**Kick-off: palletizing robot arm cell**

Packing halls still stack cartons by hand, and the lifting injures people. We will build a complete cell: a robot arm on a base with its control cabinet, an infeed conveyor and two pallet places. The buyers run the cells themselves and pay for every repair. We plan 150 cells a year.

**Work**
- Cartons are 470 × 450 × 330 mm and weigh up to 12 kg, at five a minute. They arrive at 746 mm above the floor, and the height must be adjustable.
- Two pallets, 1,140 mm square and 155 mm high, are filled in turn. Stacks go up to 2.5 m above the floor.
- Payload is 20 kg at the tool flange, gripper included. Reach is 2,000 mm.
- Buyers will later fit other grippers and make tilted picks, so the tool flange follows ISO 9409-1-50-4-M6.

**Site**
- The base with arm and cabinet covers at most 2.0 × 1.7 m of floor. The whole cell with pallets and conveyor stays within 3.6 × 3.6 m.
- Total mass is at most 900 kg, for a one-tonne forklift.
- Supply is 380 V three-phase, 6 kVA, and air at 6 bar.
- The hall is dry, 5 to 40 °C, with cardboard dust.

**Safety and upkeep**
- The cell stands inside the site's fence and must pass an ISO 10218-2 assessment. An emergency stop must bring the arm to rest under control, and a power cut must not let the load sink.
- Any motor, or any length of cable in the arm, is to be changed on site within one shift, with the arm left on its base.

**Cost**
Factory cost is to be at most €22,000 per cell. Bought drives will take much of that, so tooling must pay back at 150 a year.

Processes and suppliers are open.

The designer's answer:

**Reaching over a 2.5 m stack**

I start with the pallets. They stand on both sides of the base, each with its near edge 460 mm from the arm's vertical axis. The centre of the farthest carton is then about 1,420 mm out. A four-axis palletizing arm would do the cartons more cheaply, but not the tilted picks. So I take six axes in series: 839 mm between shoulder and elbow, and 1,020 mm along the forearm with a 115 mm offset.

The height decides the pedestal. With the arm bolted straight to the skid, the shoulder would be about 410 mm up, and the suction face of a plumb tool could never rise above 1.8 m. A mounting face at 1,065 mm puts the shoulder at 1,367 mm. The cabinet goes behind the pedestal, on the side away from the conveyor, so that both flanks stay free for pallets.

**What each axis must hold**

I allow 6 kg for the gripper and 14 kg for the carton. With the arm stretched and the tool plumb, J2 holds 9.81 × (53 × 0.42 + 26 × 0.95 + 18 × 1.45 + 20 × 1.86) ≈ 1,080 N m. The link masses are estimates. A 3 kW motor of 12.5 N m through 161 to 1 is rated at 1,600 N m, with a peak of 4,000. J3 needs about 340 N m and has 600. At full reach J1 turns about 180 kg m² of links and load. Moving the load sideways at 4 m/s² means 2 rad/s², so it needs about 360 N m, and has 950. All three use hollow cycloidal reducers, whose main bearings carry the links directly. The arm is held to J2 by 16 M12 screws on a 118 mm circle. At 55 kN each and a friction of 0.15 they hold 7.8 kN m.

The wrist is tighter. The carton's centre hangs 654 mm under J5. Held level, tool and carton ask (14 × 0.654 + 6 × 0.40) × 9.81 ≈ 113 N m. J5 is rated at 87, with a peak of 204, and its brake, if as strong as the motor, holds 127. That serves only cartons, which travel plumb. Sped up sideways at 4 m/s² they ask 46 N m of J4 or J5, and J4 has 63. At J1's top speed of 195°/s and full stretch, though, the swing alone would ask about 267 N m of J5. So the controller must slow J1 as the arm stretches, to 150°/s there, which asks about 158. On J6, 22 N m turns carton and head, about 0.55 kg m², a quarter in about 0.4 s.

A J5 motor on the wrist's cheek would widen the hand, so it lies inside the forearm and drives through a bevel box and a 9 mm toothed belt. J6 is a frameless 48 V motor with a hollow shaft, so that hose and tool cable can run through it.

**Iron near the shoulder, aluminium beyond**

Turret and upper arm are ductile iron, because stiffness there moves the tool most and the weight has a short lever. Elbow, forearm, fork and hand are A356. All are sand-cast: at 150 a year, patterns pay back and die-casting tools would not. That asks for 1.5 to 2° of draft, even walls (8 mm in the upper arm) and 3 mm of stock on machined seats. The covers on hubs and wrist cheeks are printed in nylon, because moulds for them would not pay back at 150 a year.

**Staying upright under 900 kg**

If J2 brakes an upright arm with its full 4,000 N m, arm and load push back with about 3.1 kN, acting some 1.3 m above the shoulder. The pedestal's sole lies 1.26 m below the shoulder, so it sees 4,000 + 3,100 × 1.26 ≈ 7.9 kN m. The base with arm and cabinet weighs about 740 kg, and even on the 760 mm half width of its widest part that resists only 5.5 kN m. Ballast would break the mass limit, and a base 1.7 m wide, the most that the floor allows, would still tip. Instead, four M16 floor anchors hold a skid of 100 × 5 mm square tube under a 5 mm deck. At the floor the moment is 8.2 kN m, and what each anchor and the buyer's slab must hold of it isn't worked out yet. The skid is T-shaped: its narrow part and its crosspiece give each pallet two edges to stand against.

The pedestal is four 80 × 8 mm posts between a 20 mm sole and a 25 mm head. I prefer this weldment to a casting, because sawn tube and laser-cut plate need no pattern. Welding distorts it, so the arm's seat is milled 1 mm deep afterwards. Pedestal and cabinet are clad in 2 mm sheet.

J1 turns 170° each way. Two degrees further, a pin meets a slide between two stainless crush tubes. I estimate 1.4 kJ for the stretched, loaded arm at full speed with its motor and gears, and a tube folding at about 33 kN. Both need a test.

**Holding a porous carton**

Side clamps would need room between cartons on the pallet, so the gripper works from the top. It has 28 foam cells of 36 mm. At the 0.3 bar that leaky card leaves, they lift 28 × 1,018 mm² × 0.03 MPa ≈ 855 N. A 12 kg carton lifted at 4 m/s² asks 166 N. Swung at 13.7 m/s², as at 150°/s and full stretch, it asks 12 × (9.81 + 13.7 / 0.5) ≈ 447 N at a friction of 0.5, which needs a test. Each cell breathes through a 1 mm hole, so an uncovered cell doesn't lose the vacuum for the others. The manifold and head are milled, and hang on a tube, with the suction face 356 mm below the flange.

**Cables the owner can change**

The lines run up through J1, J2, J3 and the roll axis. Those that pass J2 fill 47% of its 32 mm bore. One unbroken harness would be cheaper, but a single worn cable would then mean threading the whole arm. So the lines part at couplings on turret and elbow, and each length comes out alone. The J6 coupling has its own thread, so that a 400 V line can't be plugged into it. Short loops stay exposed behind the J2 and J3 motors.

In the cabinet, filtered air is blown in against the dust. On a stop, the drives brake the arm and set spring-applied brakes on all six axes, and the contactors drop after one second. The suction valve is open without power, so the carton stays held while there is air. Should the air fail, a tank behind a check valve must hold it until a pressure switch has stopped the arm, and the fence's gate must stay locked, even without power, until the carton is down.

**Building and repairing it**

Weldments are coated first. Pedestal goes on skid, then turret with the J1 reducer, the J2 drive, upper arm, elbow, forearm and a bench-built wrist. The harness follows, then the backplate and its units, the cabinet, the panels and the tool. The crush tubes are renewed through a cover in the foot, with the arm in place. The J1 to J3 motors come off from outside. With J2's or J3's goes its brake, so a lock must hold the arm first. The J4 motor sits in a cartridge in the elbow, so wrist, forearm and cartridge must come off first. For the J5 motor, the wrist comes off.

**Check against the brief**

- Payload 20 kg: met with the tool plumb, once J1 is slowed at full stretch: J2 holds 1,080 of 1,600 N m, and J3 340 of 600. Missed for long tilted holds: they ask up to 113 N m of J4 or J5, which is over their ratings, though under their peaks. J4 and J5 need larger reducers, which will widen elbow and wrist. Their motors must be checked too: through J4's 98 to 1, 113 N m asks 1.15 of their 1.27 N m. A 12 kg carton and the gripper make about 18 kg.
- Reach 2,000 mm: met, with 135 + 839 + 1,026 = 2,000 mm to the wrist centre. An upper arm of 835 mm would stop 4 mm short. The flange itself reaches about 2,130.
- Stacks of 2.5 m: missed in part. It holds over the nearer half of each pallet, with J5 at its limit. The far corners stop at about 2.2 m. The pedestal must grow by 0.3 m, and its sole then sees 4,000 + 3,100 × 1.56 ≈ 8.8 kN m.
- Five cartons a minute: to be tested. At 4 m/s² the longest swing takes about 1.6 s of the 12 s available.
- Infeed at 746 mm: met, on levelling feet that can lower it by 24 mm or raise it by 50.
- Pallets and cartons: met, apart from the stack height above. Both pallets fit beside the skid, and the farthest carton is within reach, at 1,420 of 2,000 mm.
- Floor: base 1.75 × 1.52 m of 2.0 × 1.7, and cell 3.05 × 3.20 m of 3.6 × 3.6, met.
- Mass: to be weighed. The estimate is about 790 kg, and 0.3 m more of the pedestal's posts and sheet adds about 30. Larger wrist drives and the air tank come on top, against a limit of 900.
- Tool flange: met, with four M6 on a 50 mm circle, a 31.5 mm recess and a 6 mm dowel hole.
- Supply, air use, cardboard dust and 5 to 40 °C: to be tested. The motors' ratings add up to 7.5 kW, so a full cycle's draw must first be worked out against the 6 kVA. The ejector's blow-off must keep the 1 mm holes clear of dust.
- Controlled stop and held load: to be tested. J2's brake must hold 1,080 / 161 ≈ 6.7 N m and J3's 340 / 141 ≈ 2.4, but neither is specified yet. J5's would hold 127 N m against 113 for tool and carton held level, and the hand's own weight takes a few more of that thin margin. J4 has the same motor, so both need stronger brakes.
- ISO 10218-2: to be assessed. Only J1 has a hard stop; the other axes rely on the drives' safe position limits.
- Repairs within a shift: to be tested, above all for the J4 to J6 motors, which lie inside the arm.
- €22,000: not costed, and the drives must be quoted before release. Sand castings, welded tube, laser-cut sheet and printed covers serve it.

The model that follows has none of these changes yet. All four items hold up its release:

1. Choose wrist motors and reducers and the brakes of J2 to J5, have all drives quoted, and design the arm's lock.
2. Size the air tank; agree the gate lock with the site.
3. Recalculate pedestal and anchors.
4. Redraw elbow and wrist.

design.py (build123d, millimetres) builds the pieces and their assembly, and ends with product, the parts list, where each made piece names the folder of its shop programs. Its other words: bodies: what moves as one, the first standing still; joins: how the copies of a body hold; joints: a tree, each at 0 in the pose drawn; stops: copies that meet at the end of a range; couples: gears, screws, belts and cables; cables: drawn only; order: each copy with the way it comes from, and how far; show: about six seconds of the product at work; beside: lies by the product; carries: the load of its use; yearly: how many are made in a year; spec: the ratings, loads, sizes and flows of such a product; drives: what moves each axis; tools: tool points with their payload; tolerances: datums, sizes and fits that matter, by piece. Part 1 of 7:

FILE: design.py
"""Palletizing cell: a six-axis arm (20 kg, 2000 mm) with vacuum head, pedestal, cabinet, skid, conveyor and two pallets."""
import math
from bisect import bisect
from functools import cache
from itertools import accumulate
from typing import NamedTuple

from build123d import *


class Holes(NamedTuple):
    """Like holes that go in from a face: plain, pointed, reamed or tapped, with a counterbore (d, depth) or a countersink (d)."""
    face: Plane
    points: list
    d: float
    depth: float
    kind: str = "plain"
    through: bool = False
    counterbore: tuple = ()
    countersink: float = 0


class Bore(NamedTuple):
    """A stepped seat that goes in from a face: (diameter, depth), widest first. Each step has a lead-in, but for a first that is only a spot face."""
    face: Plane
    steps: list
    spot: bool = False


class Motor(NamedTuple):
    """A flanged AC servo motor with brake and encoder. A solid shaft has a key, a hollow one a spline; the stub (behind the flange, out to) is an upright connector hood."""
    frame: float
    length: float
    cap: float
    pilot: float
    circle: float
    screw: float
    flange: float
    shaft: float
    reach: float
    bore: float = 0
    key: float = 0
    stub: tuple = ()


class Reducer(NamedTuple):
    """A hollow reducer unit. Its flange stands on z = 0 and its output looks up; sizes in pairs are (diameter, length), bolt circles (diameter, count, thread).
    The output has a socket for the cable tube, grip deep, and a dowel hole (diameter, radius)."""
    flange: tuple
    rear: tuple
    front: tuple
    output: tuple
    case_bolts: tuple
    output_bolts: tuple
    hub: float
    bore: float
    tube: float
    grip: float
    dowel: tuple = ()

    @property
    def face(self):
        return self.flange[1] + self.front[1] + self.output[1]


class Clamp(NamedTuple):
    """A split cable clamp that stands on z = 0. Its ways (x, height, diameter) run along y, between two screws."""
    ways: list
    screws: tuple
    thread: int
    height: float
    width: float

    def threads(self, face, depth, through=False):
        return Holes(face, grid(self.screws, [0]), self.thread, depth, "tapped", through)


class Fold(NamedTuple):
    """A sheet folded one way about parallel lines, at an inside radius of one thickness: outside lengths, angles, and where the blank's underside lies."""
    thickness: float
    legs: list
    angles: list
    place: Plane

    def allowance(self, angle):
        return math.radians(angle) * self.thickness * (1 + BEND_K)

    def setback(self, angle):
        return 2 * self.thickness * math.tan(math.radians(angle / 2))

    def x(self, leg, along):
        """Where a place on a leg lies in the blank."""
        return along + sum(length - 2 * self.setback(a) + self.allowance(a) for length, a in zip(self.legs[:leg], self.angles))

    @property
    def length(self):
        return self.x(len(self.angles), self.legs[-1])

    @property
    def bends(self):
        """Start, end and angle of each bend in the blank."""
        return [(self.x(k, self.legs[k] - self.setback(a)), self.x(k + 1, self.setback(a)), a) for k, a in enumerate(self.angles)]


def polar(radius, angle, x=0, y=0):
    return x + radius * math.cos(math.radians(angle)), y + radius * math.sin(math.radians(angle))


def circle_of(diameter, count, start=None):
    return [polar(diameter / 2, (180 / count if start is None else start) + k * 360 / count) for k in range(count)]


def grid(xs, ys):
    return [(x, y) for x in xs for y in ys]


def both(size, middle=0):
    return middle - size, middle + size


def facing(way, x=0, y=0, z=0):
    """The plane through a point that looks along an axis. Its own x and y are: X, Y on +Z; X, Z on -Y; Y, Z on +X; the opposite ways turn its y over."""
    normal = Vector(*(float(way[0] + "1") * (way[1] == axis) for axis in "XYZ"))
    return Plane((x, y, z), (0, 1, 0) if way[1] == "X" else (1, 0, 0), normal)


# ---- Shop standards
PITCH = {3: 0.5, 4: 0.7, 5: 0.8, 6: 1, 8: 1.25, 10: 1.5, 12: 1.75, 16: 2, 18: 1}
CLEAR = {3: 3.4, 4: 4.5, 5: 5.5, 6: 6.6, 8: 9, 10: 11, 12: 13.5, 16: 17.5}
LEAD = 0.5  # lead-in of seats and spigots
EDGE_BREAK = 0.3  # on cut edges that a hand meets
FIT = 0.04  # play of a pilot, taken off the shaft
# Beside a reducer's pilot, a diamond pin only clocks the link: its head has that play, and two lands that let the hole lie 0.08 nearer or further
DIAMOND = (0.8, 1.4)  # diagonals of the rhombus that relieves the head, times its diameter
DOWEL_POSITION = 0.02  # the zone for the holes of round dowels, at the wrist's seam and the tool flange
PRESS = 0.01  # one ring of a thin bearing is so tight (k5 or M6)
SLIDE = 0.02  # and the other has this play (g6 or H7), so that the balls keep their clearance
RIB = 0.8  # the ribs of a rubber bush are so much wider than its hole
RUN = 0.4  # gap between the fixed and the turning part of a bought unit
DRAFT = 2
UP = (Align.CENTER, Align.CENTER, Align.MIN)
DOWN = (Align.CENTER, Align.CENTER, Align.MAX)

# ---- Skeleton
MOUNT_Z = 1065
SHOULDER_X, SHOULDER_Z = 135, 302
ARM_LENGTH = 839
ELBOW_OFFSET = 115
WRIST_X = 1020
FLANGE_DROP = 133
SWING, LEAN, DIP = -1, 23.55, 40.23

BASE = Pos(0, 0, MOUNT_Z)
TURRET = BASE * Rot(0, 0, SWING)
ARM = TURRET * Pos(SHOULDER_X, 0, SHOULDER_Z) * Rot(0, LEAN - 90, 0)
ELBOW = ARM * Pos(ARM_LENGTH, 0, 0) * Rot(0, 90 - LEAN + DIP, 0)
FOREARM = ELBOW * Pos(0, 0, ELBOW_OFFSET)
HAND = FOREARM * Pos(WRIST_X, 0, 0) * Rot(0, -DIP, 0)
TOOL = HAND * Pos(0, 0, -FLANGE_DROP) * Rot(0, 0, -SWING)

# ---- Outer shapes of the links
FOOT_SIZE, FOOT_T, FOOT_CORNER = 296, 24, 20
SKIRT_D, SKIRT_Z, DECK_Z = 260, 88, 168
SKIRT = [(SKIRT_D, 138, 30), (190, DECK_Z + 12, 20), (0, DECK_Z + 30)]
J1_MODULE, J1_TEETH, J1_BEARING = 2, (104, 30), 156  # the J1 motor stands at this angle from straight ahead
J1_AT = polar(J1_MODULE * sum(J1_TEETH) / 2, J1_BEARING)
PAD_HALF, PAD_T, PINION_BOSS_W, PINION_BOSS_Z = 68, 26, 92, 99
DISC_D, DISC_Y, SHROUD_Y, SHROUD_D = 270, -82, 52, 236
ARCH = [(-116, 130), (-72, 290), polar(DISC_D / 2, 128, SHOULDER_X, SHOULDER_Z)]  # the rib that sweeps up behind the disc
CHIN = [polar(DISC_D / 2, -32, SHOULDER_X, SHOULDER_Z), (166, 120), (90, 100)]
RIB_Y, BAY_X = -34, 45
WINDOW = [(-62, 190, 8), (10, 196, 8), (-10, 234, 10), (-48, 234, 10)]
SHROUD_CUT = [(-14, 460), (SHROUD_Y + 20, 310), (SHROUD_Y + 20, 460)]  # (y, z): the shroud falls back toward the top

ARM_ROWS = [(-99, -203, -96, -99, 99, 6, 0), (20, -221, -98, -97, 97, 6, 0), (140, -240, -116, -86, 84, 6, 0), (300, -237, -126, -75, 66, 6, 0),
            (500, -211, -110, -68, 56, 6, 0), (700, -184, -92, -68, 62, 6, 0), (824, -168, -90, -79, 79, 6, 0), (919, -161, -90, -80, 80, 6, 0)]
ARM_ENDS = dict(start=(99, "y"), end=(80, "y"))
HUB_Y, SHOULDER_HUB, ELBOW_HUB = -84, (204, 84), (166, 56)
RECESS_STEP = 14
ARM_PANEL, PANEL_DEPTH = ((290, 715), both(32, -5), 24), 3  # the shallow field along the outer face
RECESSES = [((0, 0, 148), (76, 0, 112)), ((ARM_LENGTH, 0, 114), (ARM_LENGTH - 55, 0, 90))]

BARREL_D, BARREL_Y = 200, (-81, 44)
NOSE_X, HOUSING_HALF, HOUSING_TOP = 368, 69, 185
ELBOW_ROWS = [(-58, -40, 72, -36, 36, 3.4, 0), (20, -56, 126, -41, 41, 3.4, 0), (118, -30, 180, -65, 65, 3.4, 0), (200, -12, HOUSING_TOP, *both(HOUSING_HALF), 3.8, 0),
              (NOSE_X + 10, 0, HOUSING_TOP, *both(HOUSING_HALF), 4, 0)]  # across is z here, and high is y
ELBOW_PADS = [(112, 148, 184), (186, 222, 188)]
ELBOW_RIBS = [32, 68]

TUBE_X, TUBE_D, SEAM_X, FORK_Y, FORK_R = 377, 106, 830, (-66, 100), 54
FOREARM_ROWS = [(TUBE_X - 10, *both(TUBE_D / 2), *both(TUBE_D / 2), 2, 0), (620, *both(TUBE_D / 2), *both(TUBE_D / 2), 2, 0),
                (760, -61, 92, -53, 53, 3.2, 0), (SEAM_X - 8, *FORK_Y, *both(FORK_R), 6, 0), (SEAM_X + 10, *FORK_Y, *both(FORK_R), 6, 0)]
FORK_ROWS = [(x, *FORK_Y, *both(FORK_R), 6, 0) for x in (SEAM_X - 10, 930, WRIST_X + FORK_R)]
FLUTES = [(640, 752, -47), (764, 818, -60)]  # from, to and floor of the two grooves in the forearm's side
FLUTE_Z, FLUTE_W = -18, 13
SLOT_HALF, SLOT_X, CHEEK_Y = 29, 852, (-54, 84)
LAND_R, CAST_GAP = 56, 2.5  # so far round J5 the neck's sides and the slot are milled; beyond, raw faces pass each other by this gap
NECK_HALF, NECK_D, NECK_FOOT, BULB_D, BULB_END = 28, 102, (0, -60, 72), 124, 117
BULB = [(0, -55), (68, -57, 20), (BULB_D, -82, 22), (BULB_D, -106, 20), (113, -BULB_END)]
PITCH_LIMIT = 140  # keeps the tool plumb on a stack of 2500
STOCK = 3  # on cast faces that are machined

# ---- Bought drives
J1_MOTOR = Motor(frame=130, length=182, cap=30, pilot=110, circle=145, screw=8, flange=12, shaft=22, reach=55, key=6)
J2_MOTOR = Motor(frame=130, length=182, cap=30, pilot=110, circle=145, screw=8, flange=12, shaft=50, reach=60, bore=37, stub=(43, 125))
J3_MOTOR = Motor(frame=100, length=175, cap=22, pilot=95, circle=115, screw=6, flange=10, shaft=50, reach=50, bore=37, stub=(95, 90))
WRIST_MOTOR = Motor(frame=60, length=135, cap=22, pilot=50, circle=70, screw=4, flange=7, shaft=14, reach=30, key=5)
J1_GEAR = Reducer(flange=(250, 61), rear=(218, 20), front=(200, 1), output=(176, 4), case_bolts=(234, 12, 8), output_bolts=(140, 8, 12), hub=84, bore=60, tube=55, grip=30, dowel=(10, 70))
J2_GEAR = Reducer(flange=(238, 24), rear=(190, 42), front=(190, 16), output=(160, 8), case_bolts=(216, 12, 10), output_bolts=(118, 16, 12), hub=56, bore=37, tube=35, grip=24, dowel=(10, 42))
J3_GEAR = Reducer(flange=(180, 20), rear=(146, 34), front=(146, 12), output=(116, 8), case_bolts=(164, 12, 8), output_bolts=(84, 8, 10), hub=56, bore=37, tube=35, grip=20, dowel=(10, 42))
J4_GEAR = Reducer(flange=(110, 9), rear=(90, 26), front=(90, 10), output=(70, 3), case_bolts=(101, 8, 4), output_bolts=(56, 8, 5), hub=42, bore=29, tube=26, grip=14, dowel=(5, 28))
J5_GEAR = Reducer(flange=(107, 10), rear=(85, 14), front=(86, 12), output=(64, 7), case_bolts=(96, 10, 5), output_bolts=(38, 8, 6), hub=36, bore=0, tube=0, grip=14)
J6_GEAR = Reducer(flange=(90, 8), rear=(70, 14), front=(70, 8), output=(58, 3), case_bolts=(81, 8, 4), output_bolts=(42, 8, 4), hub=28, bore=17, tube=15, grip=10)
# At a friction of 0.15 the outputs' bolts hold 4600 N m on J1, 7800 on J2 and 1900 on J3, before their dowels bear, and 270 on J5
LINER_STOP = 1.5  # the shoulder at the end of that socket
CAM = 4  # the eccentric or wave cam is so much wider than its hub
KEY_HIGH, KEYWAY = 2.3, 2.6  # a key stands so far out of its shaft, in a keyway so deep
SPLINE = (8, 42, 46, 8)  # ISO 14: count, root, tips and width
SOCKET_Z = (-55, -30)  # a motor's keyed socket, behind its flange
BEARINGS = {"6816": (80, 100, 10), "6808": (40, 52, 7), "6704": (20, 27, 4)}
SEALS = {"J1": (55, 72, 8), "J4": (80, 100, 7), "J6": (63, 80, 9), "Bell": (26, 34, 4)}
PLAIN_BEARINGS = {"Liner bearing": (35, 39, 10, (47, 2)), "Bell bearing": (26, 30, 5.5, (35, 1.5))}  # shaft, seat, length in it, and flange


def bolt_circle(face, bolts, depth, kind="plain", start=None, **more):
    diameter, count, thread = bolts
    return Holes(face, circle_of(diameter, count, start), thread if kind == "tapped" else CLEAR[thread], depth, kind, **more)


def motor_threads(face, motor, depth, through=False):
    return bolt_circle(face, (motor.circle, 4, motor.screw), depth, "tapped", through=through)


def dowel_hole(face, gear, spare=2):
    """Takes half of the dowel that clocks a link to its reducer."""
    d, radius = gear.dowel
    return Holes(face, [(-radius, 0)], d, d + spare, "reamed")


def grease_ports(gear, circle, angle):
    """Inlet and outlet, across from each other in a reducer's back. For a grease change both plugs come out, and a nipple goes into the lower port."""
    return Holes(facing("-Z", z=-gear.rear[1]), circle_of(circle, 2, angle), 8, 16, "tapped", through=True)


def zero_mark(way, x=0, y=0, z=0):
    """One of two spots that line up at a joint's zero. They give the motor's turn, and its encoder the rest: so the arm is mastered again if the battery fails."""
    return Holes(facing(way, x, y, z), [(0, 0)], 3, 1.5, "pointed")


# ---- J1: foot and turret
FOOT_BOLTS = Holes(facing("+Z", z=FOOT_T), grid(both(100), both(128)) + grid(both(128), both(100)), CLEAR[16], FOOT_T, through=True)
FOOT_SEAT = Bore(facing("+Z", z=FOOT_T), [(J1_GEAR.output[0], FOOT_T - SKIRT_Z + J1_GEAR.face), (52, FOOT_T)])
FOOT_CARRIER = bolt_circle(facing("-Z"), J1_GEAR.output_bolts, FOOT_T, through=True, counterbore=(20, 13))
FOOT_DOWELS = Holes(facing("-Z"), grid([100], both(100)), 12, 14, "reamed")
FOOT_CLOCK = dowel_hole(facing("+Z", z=SKIRT_Z - J1_GEAR.face), J1_GEAR)
# J1's hard stop: a pin under the reducer's rim runs in an arc groove of the foot. 2 degrees past the range it meets the tooth of a slide, which lies between two tubes in a notch at the back.
# After a hit the notch's cover comes off, and the set is drawn out and renewed, with the arm in place
SWING_LIMIT, STOP_R, STOP_PIN, STOP_GROOVE = 170, 113, (16, 40), (20, 8, 174)  # the groove's width, depth and half angle
CRUSH_TUBE, STOP_SLIDE, STOP_TOOTH, STOP_ROD_D = (16, 1.6, 72), (22, 28, 26.6), 14, 12  # the reducer's rim, just over the tooth, keeps the slide down
STOP_HALF, STOP_PLAY = STOP_SLIDE[1] / 2 + CRUSH_TUBE[2], 0.3
STOP_X = FOOT_T - FOOT_SIZE / 2 + STOP_PLAY + STOP_SLIDE[0] / 2
STOP_ROD_Z = STOP_SLIDE[0] / 2  # the rod carries the tubes clear of the floor, so that their folds have room all round
STOP_SHOULDER_Z = STOP_ROD_Z + CRUSH_TUBE[0] / 2
STOP_NOTCH = ((-FOOT_SIZE, STOP_X + STOP_SLIDE[0] / 2 + STOP_PLAY), both(STOP_HALF + STOP_PLAY), 3)
STOP_ROD_HOLE = Holes(facing("+Y", y=STOP_SLIDE[1] / 2, z=STOP_ROD_Z), [(0, 0)], STOP_ROD_D + 0.2, STOP_SLIDE[1], through=True)
STOP_COVER_X, STOP_COVER_REBATE = (FOOT_T - FOOT_SIZE) / 2, 3  # the rebate lets it lift out under the reducer's rim
STOP_COVER_HOLES = Holes(FOOT_BOLTS.face, grid([STOP_COVER_X], both(55)), CLEAR[6], FOOT_T, through=True, countersink=13.6)
STOP_PIN_Z = STOP_SHOULDER_Z + 1
STOP_PIN_HOLE = Holes(facing("+Z", z=J1_GEAR.flange[1]), [(STOP_R, 0)], STOP_PIN[0], STOP_PIN_Z + STOP_PIN[1] - SKIRT_Z + J1_GEAR.flange[1], "reamed")
FOOT_MARK = zero_mark("+Z", SKIRT_D / 2 + 4, z=FOOT_T)
TURRET_MARKS = [zero_mark("+X", SKIRT_D / 2, z=SKIRT_Z + 5), zero_mark("-Y", SHOULDER_X - 128, DISC_Y, SHOULDER_Z)]
FOOT_HOLDS = Holes(FOOT_BOLTS.face, circle_of(195, 4), 7, FOOT_T, through=True)  # under the reducer's rim; the mill holds the foot by them
FOOT_EARTH = Holes(facing("+X", FOOT_SIZE / 2), [(0, FOOT_T / 2)], 10, 14, "tapped")  # for the site's bonding strap
J1_SEAT = Bore(facing("-Z", z=SKIRT_Z), [(J1_GEAR.rear[0], 48), (SEALS["J1"][1], 48 + SEALS["J1"][2])])
J1_CASE = bolt_circle(J1_SEAT.face, J1_GEAR.case_bolts, 16, "tapped")
J1_MOTOR_SEAT = Bore(facing("+Z", *J1_AT, DECK_Z), [(J1_MOTOR.pilot, 7), (70, 57)])
J1_MOTOR_THREADS = motor_threads(J1_MOTOR_SEAT.face, J1_MOTOR, 15.5)
J1_FLAT = ((J1_AT[0] - 100, J1_AT[0] + PAD_HALF), (J1_AT[1] - PAD_HALF - 2, J1_AT[1] + 100))
J1_WAY_D = 66
GREASE_PORTS = Holes(facing("+Z", z=DECK_Z + STOCK), [(-36, 85), (-62, -24)], 8, DECK_Z - SKIRT_Z - J1_SEAT.steps[0][1] + STOCK, "tapped", through=True)
J1_DRAIN = Holes(facing("-Y", y=-J1_GEAR.flange[0] / 2, z=J1_GEAR.flange[1] - 10), [(0, 0)], 8, 38, "tapped", through=True, counterbore=(15, 3))  # low in the drum's far side
PORT_WAY_D = 16  # the plugs of J2 and J3 are reached through the wall, beside the motor
MOTOR_CABLES, HOSE_D, TOOL_CABLE_D = (13, 13, 11, 10, 10, 9), 8, 4  # hybrid torsion cables: 4 x 1.5, 0.75 or 0.38 mm2 (J6: 4 x 1, thin-walled), a brake pair, a screened encoder pair (supply and data) and a battery pair
BUNDLE_D, BUNDLE_BEND, BUNDLE_X, TURRET_CLAMP_Y = 30, 44, 8.5, 64  # the lines that go on past J2; they fill half of each liner
# The harness parts at a bracket on the turret and at a plate on the elbow. The sockets go in from behind, with a nut in front
COUPLING_T, COUPLING_D, COUPLING_PITCH, COUPLING_NUT = 3, 16, 27, (19, 3)
COUPLING_BACK, COUPLING_NOSE, PLUG_Z = 15, 12, (5, 45)  # from the panel's face
# The hand's 48 V line has a thread and key of its own, so that it mates with none of the 400 V motor lines beside it
PLUGS = {"Motor": (COUPLING_D, 19), "Hand": (15, 18), "Signal": (12, 15)}  # thread and outside; one after the other they pass the liners of J2 and J3, beside the lines that are in
TURRET_PANEL_Y, TURRET_PANEL_AT, TURRET_PANEL_RIM = 153, (31, 209), 15
TURRET_LINES = dict(zip(("J5", "J3", "J4", "Signal", "J6", "Air"), grid([TURRET_PANEL_AT[0] + k * COUPLING_PITCH for k in (-1, 0, 1)], both(COUPLING_PITCH / 2, TURRET_PANEL_AT[1]))))
TURRET_CLAMP = Clamp([(BUNDLE_X, 28, BUNDLE_D), (-15.5, 28, MOTOR_CABLES[1])], screws=(-27, 29), thread=6, height=47, width=14)  # it stands on the bracket's foot
TURRET_CLAMP_THREADS = TURRET_CLAMP.threads(facing("+Z", y=TURRET_CLAMP_Y, z=DECK_Z + STOCK), 12)
BRACKET_THREADS = [Holes(facing("-Y", y=DISC_Y), [(-82, 206)], 8, 14, "tapped"),
                   *[Holes(Plane((*polar(SKIRT_D / 2, angle), 114), z_dir=(*polar(1, angle), 0)), [(0, 0)], 8, 11, "tapped") for angle in both(30, -90)]]  # on rib and skirt, for the transport brackets
CHIN_ROOM, CHIN_ROOM_Y = [(52, 124), (130, 124, 20), (160, 133, 10), (194, 178, 4), (135, 168, 90), (90, 176, 90), (58, 194, 5)], (-68, 38)
CENTRE_GEAR_Z, CENTRE_GEAR_W, CENTRE_GEAR_WEB, CENTRE_GEAR_DISH, GEAR_PILOT = 116, 16, 10, 180, 2
CENTRE_GEAR_BOLTS = (73, 6, 5)
CENTRE_GEAR_HOLES = bolt_circle(facing("+Z", z=CENTRE_GEAR_WEB), CENTRE_GEAR_BOLTS, CENTRE_GEAR_WEB, through=True)
J1_PINION = dict(module=J1_MODULE, teeth=J1_TEETH[1], width=18, hub=42, length=34, motor=J1_MOTOR, screw=6)
BACKLASH = 0.06  # times the module

# ---- J2
J2_SEAT_Y, J2_MOTOR_Y = -42, 20
J2_SEAT = Bore(facing("-Y", SHOULDER_X, DISC_Y, SHOULDER_Z), [(J2_GEAR.flange[0] + 2, J2_SEAT_Y - DISC_Y), (J2_GEAR.rear[0], 84), (J2_MOTOR.pilot, J2_MOTOR_Y - DISC_Y)])
J2_CASE = bolt_circle(facing("-Y", SHOULDER_X, J2_SEAT_Y, SHOULDER_Z), J2_GEAR.case_bolts, 20, "tapped")
J2_MOTOR_FLAT = Bore(facing("+Y", SHOULDER_X, J2_MOTOR_Y + STOCK, SHOULDER_Z), [(180, STOCK), (J2_MOTOR.pilot, STOCK + 2)], spot=True)
J2_MOTOR_THREADS = motor_threads(J2_MOTOR_FLAT.face.offset(-STOCK), J2_MOTOR, 18, through=True)
J2_PORTS = grease_ports(J2_GEAR, 172, 65)
J2_PORT_WAYS = Holes(J2_MOTOR_FLAT.face, J2_PORTS.points, PORT_WAY_D, J2_MOTOR_THREADS.depth + STOCK, through=True)
ARM_WALL, ARM_ROOM = 8, (105, 750)
WEB_Y, HUB_WAY = (-110, -104), 44  # floors of the two recesses, and the cables' way through them
HUBS = list(zip((0, ARM_LENGTH), (J2_GEAR, J3_GEAR), WEB_Y, (138, 104), (6, 4)))  # place, reducer, floor, its diameter, depth of the pilot
HUB_SEATS = [Bore(facing("+Y", x, HUB_Y), [(gear.output[0], pilot)]) for x, gear, floor, d, pilot in HUBS]
HUB_FLOORS = [Bore(facing("-Y", x, floor - STOCK), [(d, STOCK), (HUB_WAY, HUB_Y - pilot - floor + STOCK)], spot=True) for x, gear, floor, d, pilot in HUBS]
HUB_BOLTS = [bolt_circle(facing("-Y", x, floor), gear.output_bolts, HUB_Y - pilot - floor, through=True) for x, gear, floor, d, pilot in HUBS]
HUB_CLOCKS = [dowel_hole(facing("+Y", x, HUB_Y - pilot), gear) for x, gear, floor, d, pilot in HUBS]
HUB_MARKS = [zero_mark("+Z", x, HUB_Y - 4, d / 2) for x, (d, _) in ((0, SHOULDER_HUB), (ARM_LENGTH, ELBOW_HUB))]
CAP_THREADS = [Holes(facing("-Y", x, floor), grid([0], both(gear.dowel[1])), 4, 8.5, "tapped") for x, gear, floor, d, pilot in HUBS]
ARM_DRAINS = Holes(facing("+Y", y=HUB_Y), grid([112], (-30, 0, 30)) + grid([749], both(16)), 7, 42, through=True)  # in the inner wall; the mill holds the arm by them
ARM_CLAMP = Clamp([(0, 18, BUNDLE_D)], screws=both(21), thread=6, height=36, width=14)  # in each recess, beside the cap
ARM_CLAMP_THREADS = [ARM_CLAMP.threads(Plane((x, floor - RECESS_STEP, 0), (0, 0, 1), (0, -1, 0)), 11) for x, floor in zip((80, ARM_LENGTH - 63), WEB_Y)]
CAP_HEIGHT, CAP_T, CAP_WELL, CAP_BOSS = 49, 3, (13, 8), (58, 12)
CLAMP_SPOTS = [(52, -196, 92), (774, -148, 72)]  # x, y and height of the threads for a user's hose clamps, on both flanks
CLAMP_THREADS = [Holes(facing(way, x, y, sign * (z + 4)), [(0, 0)], 8, 16, "tapped") for x, y, z in CLAMP_SPOTS for way, sign in (("+Z", 1), ("-Z", -1))]

# ---- J3 and J4
J3_SEAT_Y, J3_MOTOR_Y, J3_RECESS_D = -48, 2, 164
J3_SEAT = Bore(facing("-Y", y=BARREL_Y[0]), [(J3_GEAR.flange[0] + 2, J3_SEAT_Y - BARREL_Y[0]), (J3_GEAR.rear[0], 69), (J3_MOTOR.pilot, J3_MOTOR_Y - BARREL_Y[0])])
J3_CASE = bolt_circle(facing("-Y", y=J3_SEAT_Y), J3_GEAR.case_bolts, 23, "tapped")
ELBOW_MARK = zero_mark("-X", 2 - BARREL_D / 2 - 0.2, BARREL_Y[0] + 5)
J3_FLAT, J3_MOTOR_SEAT = (both(52), both(52), 12), Bore(facing("+Y", y=J3_MOTOR_Y), [(J3_MOTOR.pilot, 2)])
J3_MOTOR_THREADS = motor_threads(J3_MOTOR_SEAT.face, J3_MOTOR, 14, through=True)
J3_WEEPS = Holes(J3_MOTOR_SEAT.face.offset(STOCK), circle_of(128, 4, 0), 6, 14 + STOCK, through=True)  # drain the dry room behind the reducer; the mill holds the housing by them
J3_PORTS = grease_ports(J3_GEAR, 128, 15)
J3_PORT_WAYS = Holes(J3_WEEPS.face, J3_PORTS.points, PORT_WAY_D, J3_WEEPS.depth, through=True)
ELBOW_ROOM = [(108, -16, 166, -54, 54, 3.4, 0), (200, -4, 177, -61, 61, 3.8, 0), (312, 5, 177, -61, 61, 3.9, 0)]
NAPE_ROOM, NAPE_HALF = [(28, 94, 5), (58, 80, 60), (82, 55, 60), (96, 22, 6), (125, 22), (125, 160), (28, 112, 5)], 28
THROAT = ((0, ELBOW_OFFSET, 114), (0, ELBOW_OFFSET - 40, 114))
# The hand hole in the far side gives the J4 motor's plug, the gear room's grease plugs and the cables' bend into the roll liner
HAND_HOLE, HAND_HOLE_Y, HAND_HOLE_RIM, HAND_COVER_T = ((128, 264), (52, 140), 12), 71, 13, COUPLING_T
HAND_SEAM_X = 186  # the coupling plate closes its rear part, and the cover the rest
COUPLING_PLATE_AT, HAND_COVER_AT = (grid(xs, (HAND_HOLE[1][0] - 7, HAND_HOLE[1][1] + 7)) for xs in ((140, 176), (196, 252)))
HAND_HOLE_THREADS = Holes(facing("+Y", y=HAND_HOLE_Y), [(x, -z) for x, z in COUPLING_PLATE_AT + HAND_COVER_AT], 4, 8.5, "tapped")
ELBOW_ENTRY_X, ELBOW_LOW_Z, J4_LEAD_D = 154, 73, 7
ELBOW_LINES = {line: (ELBOW_ENTRY_X + column * COUPLING_PITCH / 2, ELBOW_LOW_Z + row * COUPLING_PITCH)
               for line, column, row in (("J4", -1, 0), ("J5", -1, 1), ("J6", -1, 2), ("Signal", 1, 1), ("Air", 1, 2))}
ROLL_PLATE_X, ROLL_PLATE_T, ROLL_PLATE = 336, 30, (both(61), (-103, 61), 32)
ROLL_BOSS = 36  # sets the reducer's bearing and the ball bearing apart, so that they share the forearm's moment
ROLL_PLATE_AT = grid(both(45), (45, -87))
ROLL_PLATE_THREADS = Holes(facing("+X", ROLL_PLATE_X, z=ELBOW_OFFSET), ROLL_PLATE_AT, 6, 15, "tapped")
ROLL_PLATE_HOLES = Holes(facing("+Z", z=ROLL_PLATE_T), ROLL_PLATE_AT, CLEAR[6], ROLL_PLATE_T, through=True, counterbore=(11, 7))
ROLL_PLATE_POCKET, ROLL_POCKET_DEPTH = (both(33), (-97, -66), 9), 22
ROLL_PLATE_MARK = zero_mark("+Z", 56.5, z=ROLL_PLATE_T)
ROLL_PLATE_SEAT = Bore(ROLL_PLATE_HOLES.face, [(BEARINGS["6816"][1] - PRESS, BEARINGS["6816"][2] + SEALS["J4"][2]), (J4_GEAR.front[0], ROLL_PLATE_T + ROLL_BOSS)])
J4_CASE = bolt_circle(facing("-Z", z=-ROLL_BOSS), J4_GEAR.case_bolts, 8.5, "tapped")
J4_FLANGE_X = ROLL_PLATE_X - ROLL_BOSS - J4_GEAR.flange[1]
J4_REAR_X, J4_FACE_X = J4_FLANGE_X - J4_GEAR.rear[1], J4_FLANGE_X + J4_GEAR.face
J4_MODULE, J4_TEETH, J4_WHEEL_W, J4_HUB_OUT = 1, (54, 44), 10, 6
J4_DROP = J4_MODULE * sum(J4_TEETH) / 2
J4_WHEEL_BOLTS = (35.5, 4, 3)
J4_WHEEL_HOLES = bolt_circle(facing("+Z", z=J4_WHEEL_W), J4_WHEEL_BOLTS, J4_WHEEL_W, through=True)
J4_WHEEL_X = J4_REAR_X - J4_HUB_OUT + GEAR_PILOT
J4_PINION = dict(module=J4_MODULE, teeth=J4_TEETH[1], width=11, hub=28, length=20, motor=WRIST_MOTOR, screw=4)
BELL_X, BELL_H, BELL_WALL = J4_REAR_X - 35, 38, 10
BELL, LID_T, LID_D = ((0, 0, 98), (0, -J4_DROP, 82)), 2, (J4_GEAR.rear[0], 76)
LID_Z = J4_REAR_X - BELL_X - LID_T
BELL_AT = [polar(39.5, angle) for angle in (-15, 55, 125, 195)]
BELL_HOLES = Holes(facing("+Z", z=LID_Z), BELL_AT, CLEAR[4], LID_Z, through=True)
BELL_ROOMS = [Bore(facing("+Z", y=y, z=BELL_H), [(lid, BELL_H - LID_Z), (room, BELL_H - BELL_WALL)]) for y, lid, room in zip((0, -J4_DROP), LID_D, (68, 54))]
BELL_SEAL_SEAT = Bore(facing("+Z", z=BELL_WALL), [SEALS["Bell"][1:]])
BELL_PORTS = [Holes(facing("+X", x, y, 21), [(0, 0)], 8, 17, "tapped", through=True, counterbore=(15, 3)) for x, y in ((49, 0), (43.5, -J4_DROP))]  # to fill, and to drain
BELL_PILOT = Bore(facing("-Z", y=-J4_DROP), [(WRIST_MOTOR.pilot, BELL_WALL)])
BELL_WAY = Bore(facing("-Z"), [(PLAIN_BEARINGS["Bell bearing"][1], BELL_WALL)])
J4_MOTOR_THREADS = motor_threads(BELL_PILOT.face, WRIST_MOTOR, BELL_WALL + 1.5)
ROLL_HUB_FLANGE, ROLL_HUB_WEB, ROLL_HUB_ROOM, ROLL_PILOT = 10, 10, 68, (78, 4)
ROLL_HUB_BOLTS, ROLL_HUB_H = (92, 8, 5), TUBE_X - J4_FACE_X
ROLL_HUB_INNER = bolt_circle(facing("+Z", z=ROLL_HUB_WEB), J4_GEAR.output_bolts, ROLL_HUB_WEB, through=True)
ROLL_HUB_OUTER = bolt_circle(facing("-Z", z=ROLL_HUB_H - ROLL_HUB_FLANGE), ROLL_HUB_BOLTS, ROLL_HUB_FLANGE, through=True, counterbore=(9.5, 5.5))
ROLL_HUB_CLOCK, ROLL_HUB_MARK = dowel_hole(facing("-Z"), J4_GEAR), zero_mark("+X", TUBE_D / 2, z=ROLL_HUB_H - ROLL_HUB_FLANGE / 2)

# ---- Forearm and J5
FOREARM_ROOM = [(TUBE_X - 40, *both(36), *both(36), 2, 0), (400, *both(36), *both(36), 2, 0), (440, *both(46), *both(46), 2, 0), (620, -45, 46, -46, 46, 2, 0),
                (755, -45, 82, -46, 46, 2.3, 0), (SEAM_X - 8, -55, 90, -45, 45, 2.1, 0), (SEAM_X + 45, -55, 90, -45, 45, 2.1, 0)]
FOREARM_PILOT = Bore(facing("-X", TUBE_X), [(ROLL_PILOT[0], ROLL_PILOT[1] + 1)])
FOREARM_THREADS = bolt_circle(FOREARM_PILOT.face, ROLL_HUB_BOLTS, 13.5, "tapped")
SEAM_AT, SEAM_GRIP = grid(both(66, sum(FORK_Y) / 2), both(40)), 16
SEAM_HOLES = Holes(facing("+X", SEAM_X), SEAM_AT, CLEAR[6], SEAM_GRIP, through=True)
SEAM_THREADS = Holes(facing("-X", SEAM_X), SEAM_AT, 6, 11, "tapped")
SEAM_DOWELS = [Holes(facing(way, SEAM_X), grid([64], both(44)), 5, 8, "reamed") for way in ("+X", "-X")]
SEAM_NOTCHES = [((690, SEAM_X - SEAM_GRIP), (y - math.copysign(8.5, y), y + math.copysign(26, y)), z - math.copysign(5.5, z)) for y, z in SEAM_AT]  # x, y and floor of the screws' pockets
NOTCH_R = 3.2
COVER_X, COVER_WALL = 846, 3
J5_SEAT_Y, TRUNNION_Y = 41, -36
J5_STEP_X, J5_DRUM = WRIST_X - 30, (114, 92)  # the reducer's flange is as wide as the cheek, which is cut down from here on; a drum on the belt cover (diameter, outer face) hoods it
J5_SEAT = Bore(facing("+Y", WRIST_X, CHEEK_Y[1]), [(J5_GEAR.flange[0] + 2, CHEEK_Y[1] - J5_SEAT_Y), (J5_GEAR.front[0], CHEEK_Y[1] - SLOT_HALF)])
J5_CASE = bolt_circle(facing("+Y", WRIST_X, J5_SEAT_Y), J5_GEAR.case_bolts, J5_SEAT_Y - SLOT_HALF, "tapped", through=True)
TRUNNION_FLANGE, TRUNNION_PILOT, TRUNNION_BORE, TRUNNION_BOLTS = (76, 4), (54, 6), 32, (66, 4, 4)
TRUNNION_SEAT = Bore(facing("-Y", WRIST_X, CHEEK_Y[0]), [(TRUNNION_FLANGE[0] + 2, TRUNNION_Y - CHEEK_Y[0]), (TRUNNION_PILOT[0], -SLOT_HALF - CHEEK_Y[0])])
TRUNNION_THREADS = bolt_circle(facing("-Y", WRIST_X, TRUNNION_Y), TRUNNION_BOLTS, -SLOT_HALF - TRUNNION_Y, "tapped", through=True)
TRUNNION_HOLES = bolt_circle(facing("-Z", z=-TRUNNION_FLANGE[1]), TRUNNION_BOLTS, TRUNNION_FLANGE[1], through=True)
POCKET_Y = (-44, 56)
CHEEK_POCKETS = [("+Y", (862, WRIST_X), 24, CHEEK_Y[1], POCKET_Y[1]), ("-Y", (COVER_X + 4, WRIST_X), 13, CHEEK_Y[0], POCKET_Y[0])]  # side, x, half height, top and floor
ROOT_WAYS = [((63, 82), 20, 44), ((-53, -38), 16, 32)]  # y, half height and depth of the ways for belt and cables
POCKET_R, WAY_R = 9, 6.5
COVER_THREADS = [Holes(facing(way, y=y), grid((858, x), both(32)), 4, 9, "tapped") for way, y, x in zip(("-Y", "+Y"), CHEEK_Y, (976, 964))]
COVER_GRIP = 5
BELT_PITCH, PULLEY_TEETH, BELT_W, BELT_T, BELT_Y, PULLEY_BORE = 3, 30, 9, 1.2, 72, 12
BELT_SPAN, BELT_DIP = 219.5, 7.8  # the idler bends one run in by this angle, which takes up 2 of the belt's 531
PULLEY_D = PULLEY_TEETH * BELT_PITCH / math.pi - 0.76
IDLER_D, IDLER_X = 20, WRIST_X - BELT_SPAN / 2
IDLER_Z = ((PULLEY_D + IDLER_D) / 2 + BELT_T) / math.cos(math.radians(BELT_DIP)) - BELT_SPAN / 2 * math.tan(math.radians(BELT_DIP))
TENSIONER, TENSIONER_T, TENSIONER_TRAVEL = (both(26), both(10), 4), 5, 6
TENSIONER_THREADS = Holes(facing("+Y", IDLER_X, POCKET_Y[1], IDLER_Z), grid(both(18), [0]), 5, 11, "tapped")
IDLER_THREAD = Holes(facing("+Z", z=TENSIONER_T), [(0, 0)], 5, TENSIONER_T, "tapped", through=True)
WRIST_CLAMP_X, WRIST_CLAMP = 880, Clamp([(-7, 7, MOTOR_CABLES[5]), (3.5, 5, HOSE_D), (10.5, 5, TOOL_CABLE_D)], screws=both(15.5), thread=3, height=14, width=10)
CLAMP_POCKET = ((COVER_X + 4, WRIST_CLAMP_X + 15), both(20), POCKET_R)
WRIST_CLAMP_THREADS = WRIST_CLAMP.threads(Plane((WRIST_CLAMP_X, POCKET_Y[0], 0), (0, 0, 1), (0, -1, 0)), 7.5)
J6_PLUG, J6_PLUG_LUG = (38, 11, 16), 2.5  # the coupling of the J6 leads, under the cable cover
J6_PLUG_THREADS = Holes(facing("-Y", 936, POCKET_Y[0], -7), grid(both(J6_PLUG[0] / 2 + 5), [0]), 3, 7, "tapped")
FORK_MARK = zero_mark("-Z", WRIST_X, 33, -FORK_R)
BEVEL_X, BEVEL_SIZE, BEVEL_BACK, BEVEL_FOOT = WRIST_X - BELT_SPAN, 52, 44, (both(20), both(39), 8)
BELT_HATCH = Bore(facing("+Y", BEVEL_X, FORK_Y[1] + 1), [(46, 7), (40, 24)], spot=True)  # once it is slid off the plain pulley, the slack belt is lifted over the flanged one through this
BEVEL_THREADS = Holes(facing("-X", SEAM_X), grid(both(11), both(34)), 5, 12, "tapped")

# ---- J6
J5_FACE_Y = J5_SEAT_Y + J5_GEAR.flange[1] - J5_GEAR.face
NECK_WEB = 8
NECK_PILOT = Bore(facing("+Y", y=NECK_HALF), [(J5_GEAR.output[0], NECK_HALF - J5_FACE_Y)])
NECK_FLOAT = 0.5  # the reducer alone locates J5; the ball bearing's outer ring slides, so far off its floor
NECK_SEAT = Bore(facing("-Y", y=-NECK_HALF), [(BEARINGS["6808"][1] + SLIDE, BEARINGS["6808"][2] + 1 + NECK_FLOAT), (50, NECK_HALF + J5_FACE_Y - NECK_WEB)])
NECK_MARK = zero_mark("-X", 0.6 - NECK_D / 2, 20)
NECK_HOLES = bolt_circle(facing("+Y", y=J5_FACE_Y), J5_GEAR.output_bolts, NECK_WEB, through=True)
HAND_EARTH = Holes(NECK_HOLES.face, [(8, 0)], 4, NECK_WEB, "tapped", through=True)  # the J6 cable's earth core is screwed to the bare web, through the trunnion
J6_SEAT_Z, STATOR_Z, BRAKE_Z, ENCODER_Z, J6_BEARING_Z = -102, -68, -46, -37, -32  # the upper face of each
STATOR, ROTOR, BRAKE, ENCODER = (60, 38, 14), (37, 26, 14), (46, 16), (40, 9)
SLEEVE_D, SLEEVE_Z = 66, -86  # the stator's sleeve: its spigot, and the face that the reducer's screws clamp to the housing
J6_SPRING = (26.6, 2, 1)  # a wave washer over the bearing keeps the shaft's shoulder on the reducer: diameter, width, fitted height
GUIDE_D, GUIDE_Z, LINER_TOP_Z = (25, 22), (-30.5, -27.5, -23.2), -26.5  # the flange liner's guide: its collar, and its neck, which stays under the J5 screws' way in
J6_SEAT = Bore(facing("-Z", z=-BULB_END), [(d, BULB_END + z) for d, z in (
    (J6_GEAR.flange[0] + 1, SLEEVE_Z), (SLEEVE_D, STATOR_Z + 1), (STATOR[0] - 3, STATOR_Z + 5), (BRAKE[0], BRAKE_Z), (ENCODER[0] + 4, ENCODER_Z + 1),
    (BEARINGS["6704"][1] + SLIDE, J6_BEARING_Z + J6_SPRING[2]), (GUIDE_D[0], GUIDE_Z[1]), (GUIDE_D[1], GUIDE_Z[2] + 2))])
J6_CASE = bolt_circle(facing("-Z", z=SLEEVE_Z), J6_GEAR.case_bolts, 12, "tapped")
SLEEVE_HOLES = bolt_circle(facing("-Z", z=J6_SEAT_Z), J6_GEAR.case_bolts, SLEEVE_Z - J6_SEAT_Z, through=True)
ENCODER_WAY = Holes(facing("-Z", z=ENCODER_Z + 1), [(-18.3, 0)], 6.5, 26, through=True)
STATOR_WAY_AT = (24, 150)  # radius and angle of the channel that takes the leads of stator and brake up beside the brake
STATOR_WAY = Holes(facing("-Z", z=STATOR_Z + 5), [polar(*STATOR_WAY_AT)], 8, 60, through=True)
BRAKE_THREADS = [Holes(facing(way, x, z=BRAKE_Z - 5), [(0, 0)], 5, 19, "tapped", through=True, counterbore=(8, 6)) for way, x in (("+X", 41), ("-X", -41))]
ENCODER_BOLTS = (33, 2, 3)
SHAFT_D, SHAFT_BORE, SHAFT_FLAT, SHAFT_COLLAR, SHAFT_END_Z = 20, 16, 9.3, (29, 3), -108
BRAKE_SEAT_D, BRAKE_FLAT, DISC_SEAT_Z = 22, 10.2, ENCODER_Z - ENCODER[1] + 1  # the encoder's hub is pressed on against this seat's end, and shuts the brake's in
NOSE_D, NOSE_H, NOSE_BOLTS = 110, 14, (100, 4, 3)
NOSE_THREADS = bolt_circle(J6_SEAT.face, NOSE_BOLTS, 7.5, "tapped")
NOSE_HOLES = bolt_circle(facing("+Z", z=NOSE_H), NOSE_BOLTS, NOSE_H, through=True, counterbore=(6.5, 4))
NOSE_MARK = zero_mark("-X", -NOSE_D / 2, z=NOSE_H - 5)
FLANGE_D, FLANGE_T, FLANGE_RECESS, FLANGE_BOLTS = 63, 12, (31.5, 6), (50, 4, 6)  # ISO 9409-1-50-4-M6
FLANGE_THREADS = bolt_circle(facing("+Z", z=FLANGE_T), FLANGE_BOLTS, FLANGE_T, "tapped", through=True)
FLANGE_DOWEL = Holes(FLANGE_THREADS.face, [(FLANGE_BOLTS[0] / 2, 0)], 6, 7, "reamed")
FLANGE_HOLES = bolt_circle(FLANGE_THREADS.face, J6_GEAR.output_bolts, FLANGE_T, through=True, counterbore=(7.5, 5))

# ---- Tool, measured down from the flange
ADAPTER_D, ADAPTER_T, COLLAR_T, ADAPTER_BOLTS, TOOL_WAY = 108, 12, 8, (88, 4, 6), 20
ADAPTER_HOLES = bolt_circle(facing("-Z", z=-ADAPTER_T), FLANGE_BOLTS, ADAPTER_T, through=True, counterbore=(11, 6.5))
ADAPTER_THREADS = bolt_circle(ADAPTER_HOLES.face, ADAPTER_BOLTS, ADAPTER_T, "tapped", start=0, through=True)
ADAPTER_DOWEL = Holes(ADAPTER_HOLES.face, FLANGE_DOWEL.points, 6, ADAPTER_T, "reamed", through=True)
ADAPTER_MARK = zero_mark("-X", -ADAPTER_D / 2, z=-4)
STEM_D, STEM_WALL, STEM_LENGTH = 55, 3, 238
STEM_FOOT, STEM_FOOT_T = (both(80), both(50), 5), 10
STEM_FOOT_Z = -ADAPTER_T - COLLAR_T - STEM_LENGTH - STEM_FOOT_T
TOOL_RIB_X, TOOL_RIB_W, TOOL_SKIN = 66, 12, 3
TOOL_AT = grid(both(TOOL_RIB_X), both(36))
STEM_FOOT_HOLES = Holes(facing("+Z", z=STEM_FOOT_T), TOOL_AT, CLEAR[6], STEM_FOOT_T, through=True, counterbore=(11, 6))
MANIFOLD, MANIFOLD_H, MANIFOLD_WALL = (both(160), both(65), 4), 30, 4
HEAD, HEAD_H, HEAD_WALL = (both(190), both(125), 4), 30, 11
HEAD_GROOVE, GROOVE_W, GROOVE_DEPTH, HEAD_CORD = (both(182), both(117), 14), 2.5, 1.5, 2  # the O-ring runs inside the screws
HEAD_Z = STEM_FOOT_Z - MANIFOLD_H - HEAD_H
AIR_GAP_HALF, AIR_GAP_H = 18, 23  # the gaps in the ribs
MANIFOLD_HOLES = Holes(facing("-Z"), TOOL_AT, CLEAR[6], MANIFOLD_H, through=True)
MANIFOLD_WAY = Holes(facing("+Z", z=MANIFOLD_H), [(4, 0)], 25, TOOL_SKIN, through=True)
EXHAUST = Holes(facing("-X", MANIFOLD[0][0], z=14), grid((-36, 0, 36), [0]), 14, MANIFOLD_WALL, through=True)
HEAD_THREADS = Holes(facing("+Z", z=HEAD_H), TOOL_AT, 6, 13, "tapped")
EJECTOR_X = (88, 162, 186)  # its tail, and the valve block outside the manifold
EJECTOR_THREADS = Holes(HEAD_THREADS.face, grid([184], both(31)), 4, 9, "tapped")
SUCTION_PORT = Holes(HEAD_THREADS.face, [(171, 0)], 12, TOOL_SKIN, through=True)
PORT_RING, PORT_GROOVE = (15, 1.5), 1.2
SUCTION_THREADS = Holes(facing("-Z"), grid((-170, -TOOL_RIB_X, TOOL_RIB_X, 170), both(121.5)) + grid(both(186.5), both(45)), 3, 8, "tapped")
SUCTION_T, FOAM_T, FOAM_HOLE = 3, 25, 36  # 28 cells lift 850 N at the 0.3 bar that a porous carton leaves
SUCTION_SINKS = Holes(facing("-Z"), SUCTION_THREADS.points, CLEAR[3], SUCTION_T, through=True, countersink=6.9)
SUCTION_AT = grid(range(-156, 157, 52), (-84, -28, 28, 84))
RESTRICTORS = Holes(facing("-Z"), SUCTION_AT, 1, SUCTION_T, through=True)  # an open cell leaks 6 l/min, half of them 86, of the ejector's 440

# ---- Tubes that turn with each joint's output, and keep the cables off the fast shafts. Each is bonded in the output's socket, against its shoulder;
# the far end of each slender one runs in a plain bearing. Diameter, wall, length
LINER_OUT, GUARD_GRIP = 9, 6  # the free end stands out, and wears a rubber guard
J2_FACE_Y, J3_FACE_Y, J6_FACE_Z = J2_SEAT_Y - J2_GEAR.face, J3_SEAT_Y - J3_GEAR.face, J6_SEAT_Z - J6_GEAR.face
J1_END_Z, J2_END_Y, J3_END_Y, J4_END_X = 154, J2_MOTOR_Y + J2_MOTOR.length + LINER_OUT, J3_MOTOR_Y + J3_MOTOR.length + LINER_OUT, BELL_X - LINER_OUT

LINERS = {name: (gear.tube, wall, span - LINER_STOP) for name, gear, wall, span in (
    ("Swing liner", J1_GEAR, 2, J1_END_Z - SKIRT_Z + J1_GEAR.face), ("Shoulder liner", J2_GEAR, 1.5, J2_END_Y - J2_FACE_Y), ("Elbow liner", J3_GEAR, 1.5, J3_END_Y - J3_FACE_Y),
    ("Roll liner", J4_GEAR, 1, J4_FACE_X - J4_END_X), ("Flange liner", J6_GEAR, 0.5, LINER_TOP_Z - J6_FACE_Z))}
# All are ground outside, to h8 and Ra 0.4. Their lead-in is so much under size, and so long; it is longer where a lip seal goes over it
LINER_CONES = dict(zip(LINERS, ((3, 4), (1, 1), (1, 1), (1.2, 2), (0.5, 1))))
SEALED_LINERS = ("Swing liner", "Roll liner")

# ---- Skid
SKID_TUBE, DECK_T = (100, 5), 5
SKID_X, SKID_HALF, TEE_X, TEE_HALF = (-892, 834), 455, 536, 760
FLOOR_Z = SKID_TUBE[0] + DECK_T
BEAM_X = (SKID_X[0] + SKID_TUBE[0], TEE_X)
BEAM_Y = (*both(SKID_HALF - SKID_TUBE[0] / 2), *both(200))
SENSOR_X, SKID_WAY_Y, SKID_WAY_D, WINDOW_D = -80, (110, 530), 18, 25
CUP_FLANGE, CUP_BORE, CUP_DEPTH, CUP_FLOOR, SENSOR_D = (56, 3), 21, 30, 3, 12
CUP_HOLES = Holes(facing("+Z", z=CUP_FLANGE[1]), grid(both(20), [0]), CLEAR[4], CUP_FLANGE[1], through=True, countersink=9.2)
ANCHOR_IN, ANCHOR_WAY_D = 40, 25  # drill, M16 anchor and driver go down through deck and tube, and a flush plug closes the way
ANCHOR_AT = grid([SKID_X[1] - SKID_TUBE[0] / 2], both(TEE_HALF - ANCHOR_IN)) + grid([SKID_X[0] + SKID_TUBE[0] / 2], both(SKID_HALF - ANCHOR_IN))
PLATE_T, FLOOR_WAY = 20, (-50, 0, 70)
BUSHES = {"Way bush": (FLOOR_WAY[2], 54, PLATE_T), "Hub bush": (HUB_WAY, 32, 10), "Trunnion bush": (TRUNNION_BORE, 29.5, 20),
          "Tool bush": (TOOL_WAY, 14, ADAPTER_T + FLANGE_T)}  # hole, bore and length
GROMMETS = {"Skid grommet": (SKID_WAY_D, 14, SKID_TUBE[1]), "Beam grommet": (WINDOW_D, 14, SKID_TUBE[1])}  # hole, bore and wall
SOLE_AT, SOLE_WASHER = grid((-200, -110, 20, 110), both(115)), (30, 6.5, 3)  # the faces that these bolts clamp are left bare

# ---- Pedestal and cabinet
SHEET_T, BEND_K = 2, 0.38
CASE_HALF, CASE_CHAMFER = 242, 40
CORNER_SLOT = (32, 6, 20)  # in each front corner: length, width, and how far under the top
BACK_X, JOINT_X, FRONT_X = -860, -296, 272
SHOULDER_H, SLOPE = 800, 42
POST, BRACE_Z, HEAD_PLATE_T = (80, 8), (260, 690), 25
MOUNT_SEAT, MOUNT_SKIM = (*[both(FOOT_SIZE / 2 + 1)] * 2, FOOT_CORNER + 1), 1  # the arm's seat is milled flat to 0.1 after welding
CASE_Z = MOUNT_Z + MOUNT_SKIM
FIELD_CLAMP, MOTOR_CLAMP = (Clamp([(x, 20, d) for x, d in zip((139, 124, 110, 97, 84, 71), cables)], screws=(61, 151), thread=6, height=36, width=20)
                            for cables in ((TOOL_CABLE_D, 4, 4, 4, 5, 5), MOTOR_CABLES))  # on the lower and the upper brace
FRAME_X, FRAME_HALF = (JOINT_X - POST[0] / 2, 230), CASE_HALF - 2 * SHEET_T
POST_Z = (FLOOR_Z + PLATE_T, CASE_Z - HEAD_PLATE_T)
REAR_POST_Y, FRONT_POST_Y, FRONT_POST_X = CASE_HALF - SHEET_T - POST[0] / 2, FRAME_HALF - POST[0] / 2, FRAME_X[1] - POST[0] / 2
PANEL_X, PANEL_Z = (*both(13, JOINT_X), 212), [sum(POST_Z) / 2 + k * 407 for k in (-1, 0, 1)]
TOP_AT = grid((-180, 70), both(208)) + grid([230], both(135))
HEAD_FACE, MOUNT_FACE = (facing("+Z", z=HEAD_PLATE_T - depth) for depth in (0, MOUNT_SKIM))
MOUNT_HOLES = [Holes(MOUNT_FACE, FOOT_BOLTS.points, 16, HEAD_PLATE_T - MOUNT_SKIM, "tapped", through=True), Holes(MOUNT_FACE, FOOT_DOWELS.points, 12, 15, "reamed"),
               Holes(HEAD_FACE, TOP_AT, 5, 10, "tapped"), Holes(MOUNT_FACE, STOP_COVER_HOLES.points, 6, 13, "tapped")]
HEAD_HOLDS = Holes(HEAD_FACE, grid(both(190), both(100)), 7, HEAD_PLATE_T, through=True)  # the mill holds the head by them
DOOR_X, DOOR_Z, DOOR_GAP, DOOR_FLANGE = (-765, -375), (182, 772), (3, 1.5), 26
PIVOT_IN = (12, 14)  # the door's pins, from its edge and from its face
LEDGE, DOOR_SWING = (48, 6), 93.9
CATCH_AT = grid(both(28, -130), [36])  # from the door's middle and the wall
# One key lock in the far wall turns a bar across the cabinet, whose two cams lie in keepers on the doors. So no loss of power frees them;
# whoever has the key switches off, and gives the drives their five minutes to run down
LOCK_AT, LOCK_FLATS, LOCK_TURN = (-802, sum(DOOR_Z) / 2), 20, 90
LOCK_BAR, LOCK_BAR_Y, LOCK_CAM, LOCK_CAM_T, LOCK_CAM_Y = (12, 2), (-237.8, 214), ((0, 0, 28), (62, 0, 20)), 5, 203
KEEPER_X, KEEPER_W, KEEPER_T, KEEPER_LIP = -748, 30, 3, 25
DOOR_SEAL = (22, 3, DOOR_Z[1] - DOOR_Z[0] - 12)  # laps each upright gap from behind
VENT, VENT_CUT, VENT_DEPTH, FAN_AT = 150, 125, 24, grid(both(52.5), both(52.5))
HIGH_VENT, LOW_VENT_Z = (-481, 904), 384
LAMP_AT, PANEL_HOLE, SWITCH_Z = grid([-500], both(143)), 22.5, 540
SWITCH_PIN = (4, 30)  # its diameter, and how far above the stem it keeps the switch from turning
INLET_AT = grid((-785, -725, -665, -605), [145])  # mains, air, and the sockets of guards and pendant
STOP_AT, STOP_TRAVEL, PENDANT, PENDANT_AT = (-690, 850), 4, (290, 200, 55), (-40, 790)  # on the far side
EARTH_AT, CASE_EARTH_AT, FRAME_EARTH_Y, STUD_FOOT = (-420, 480), (-520, 145), 110, 2  # studs on doors, cabinet and pedestal
SCREEN, SCREEN_CUT, SCREEN_UP, SCREEN_AT = (206, 290), (176, 256), 262, grid(both(60), both(137))
BACKPLATE_T, BACKPLATE_X, BACKPLATE_Z, BACKPLATE_FLANGE = 5, (-790, FRAME_X[0]), (190, 760), 45
BACKPLATE_LIP, BACKPLATE_AT = 28, [(28, z + rise) for z in BRACE_Z for rise in both(18)]
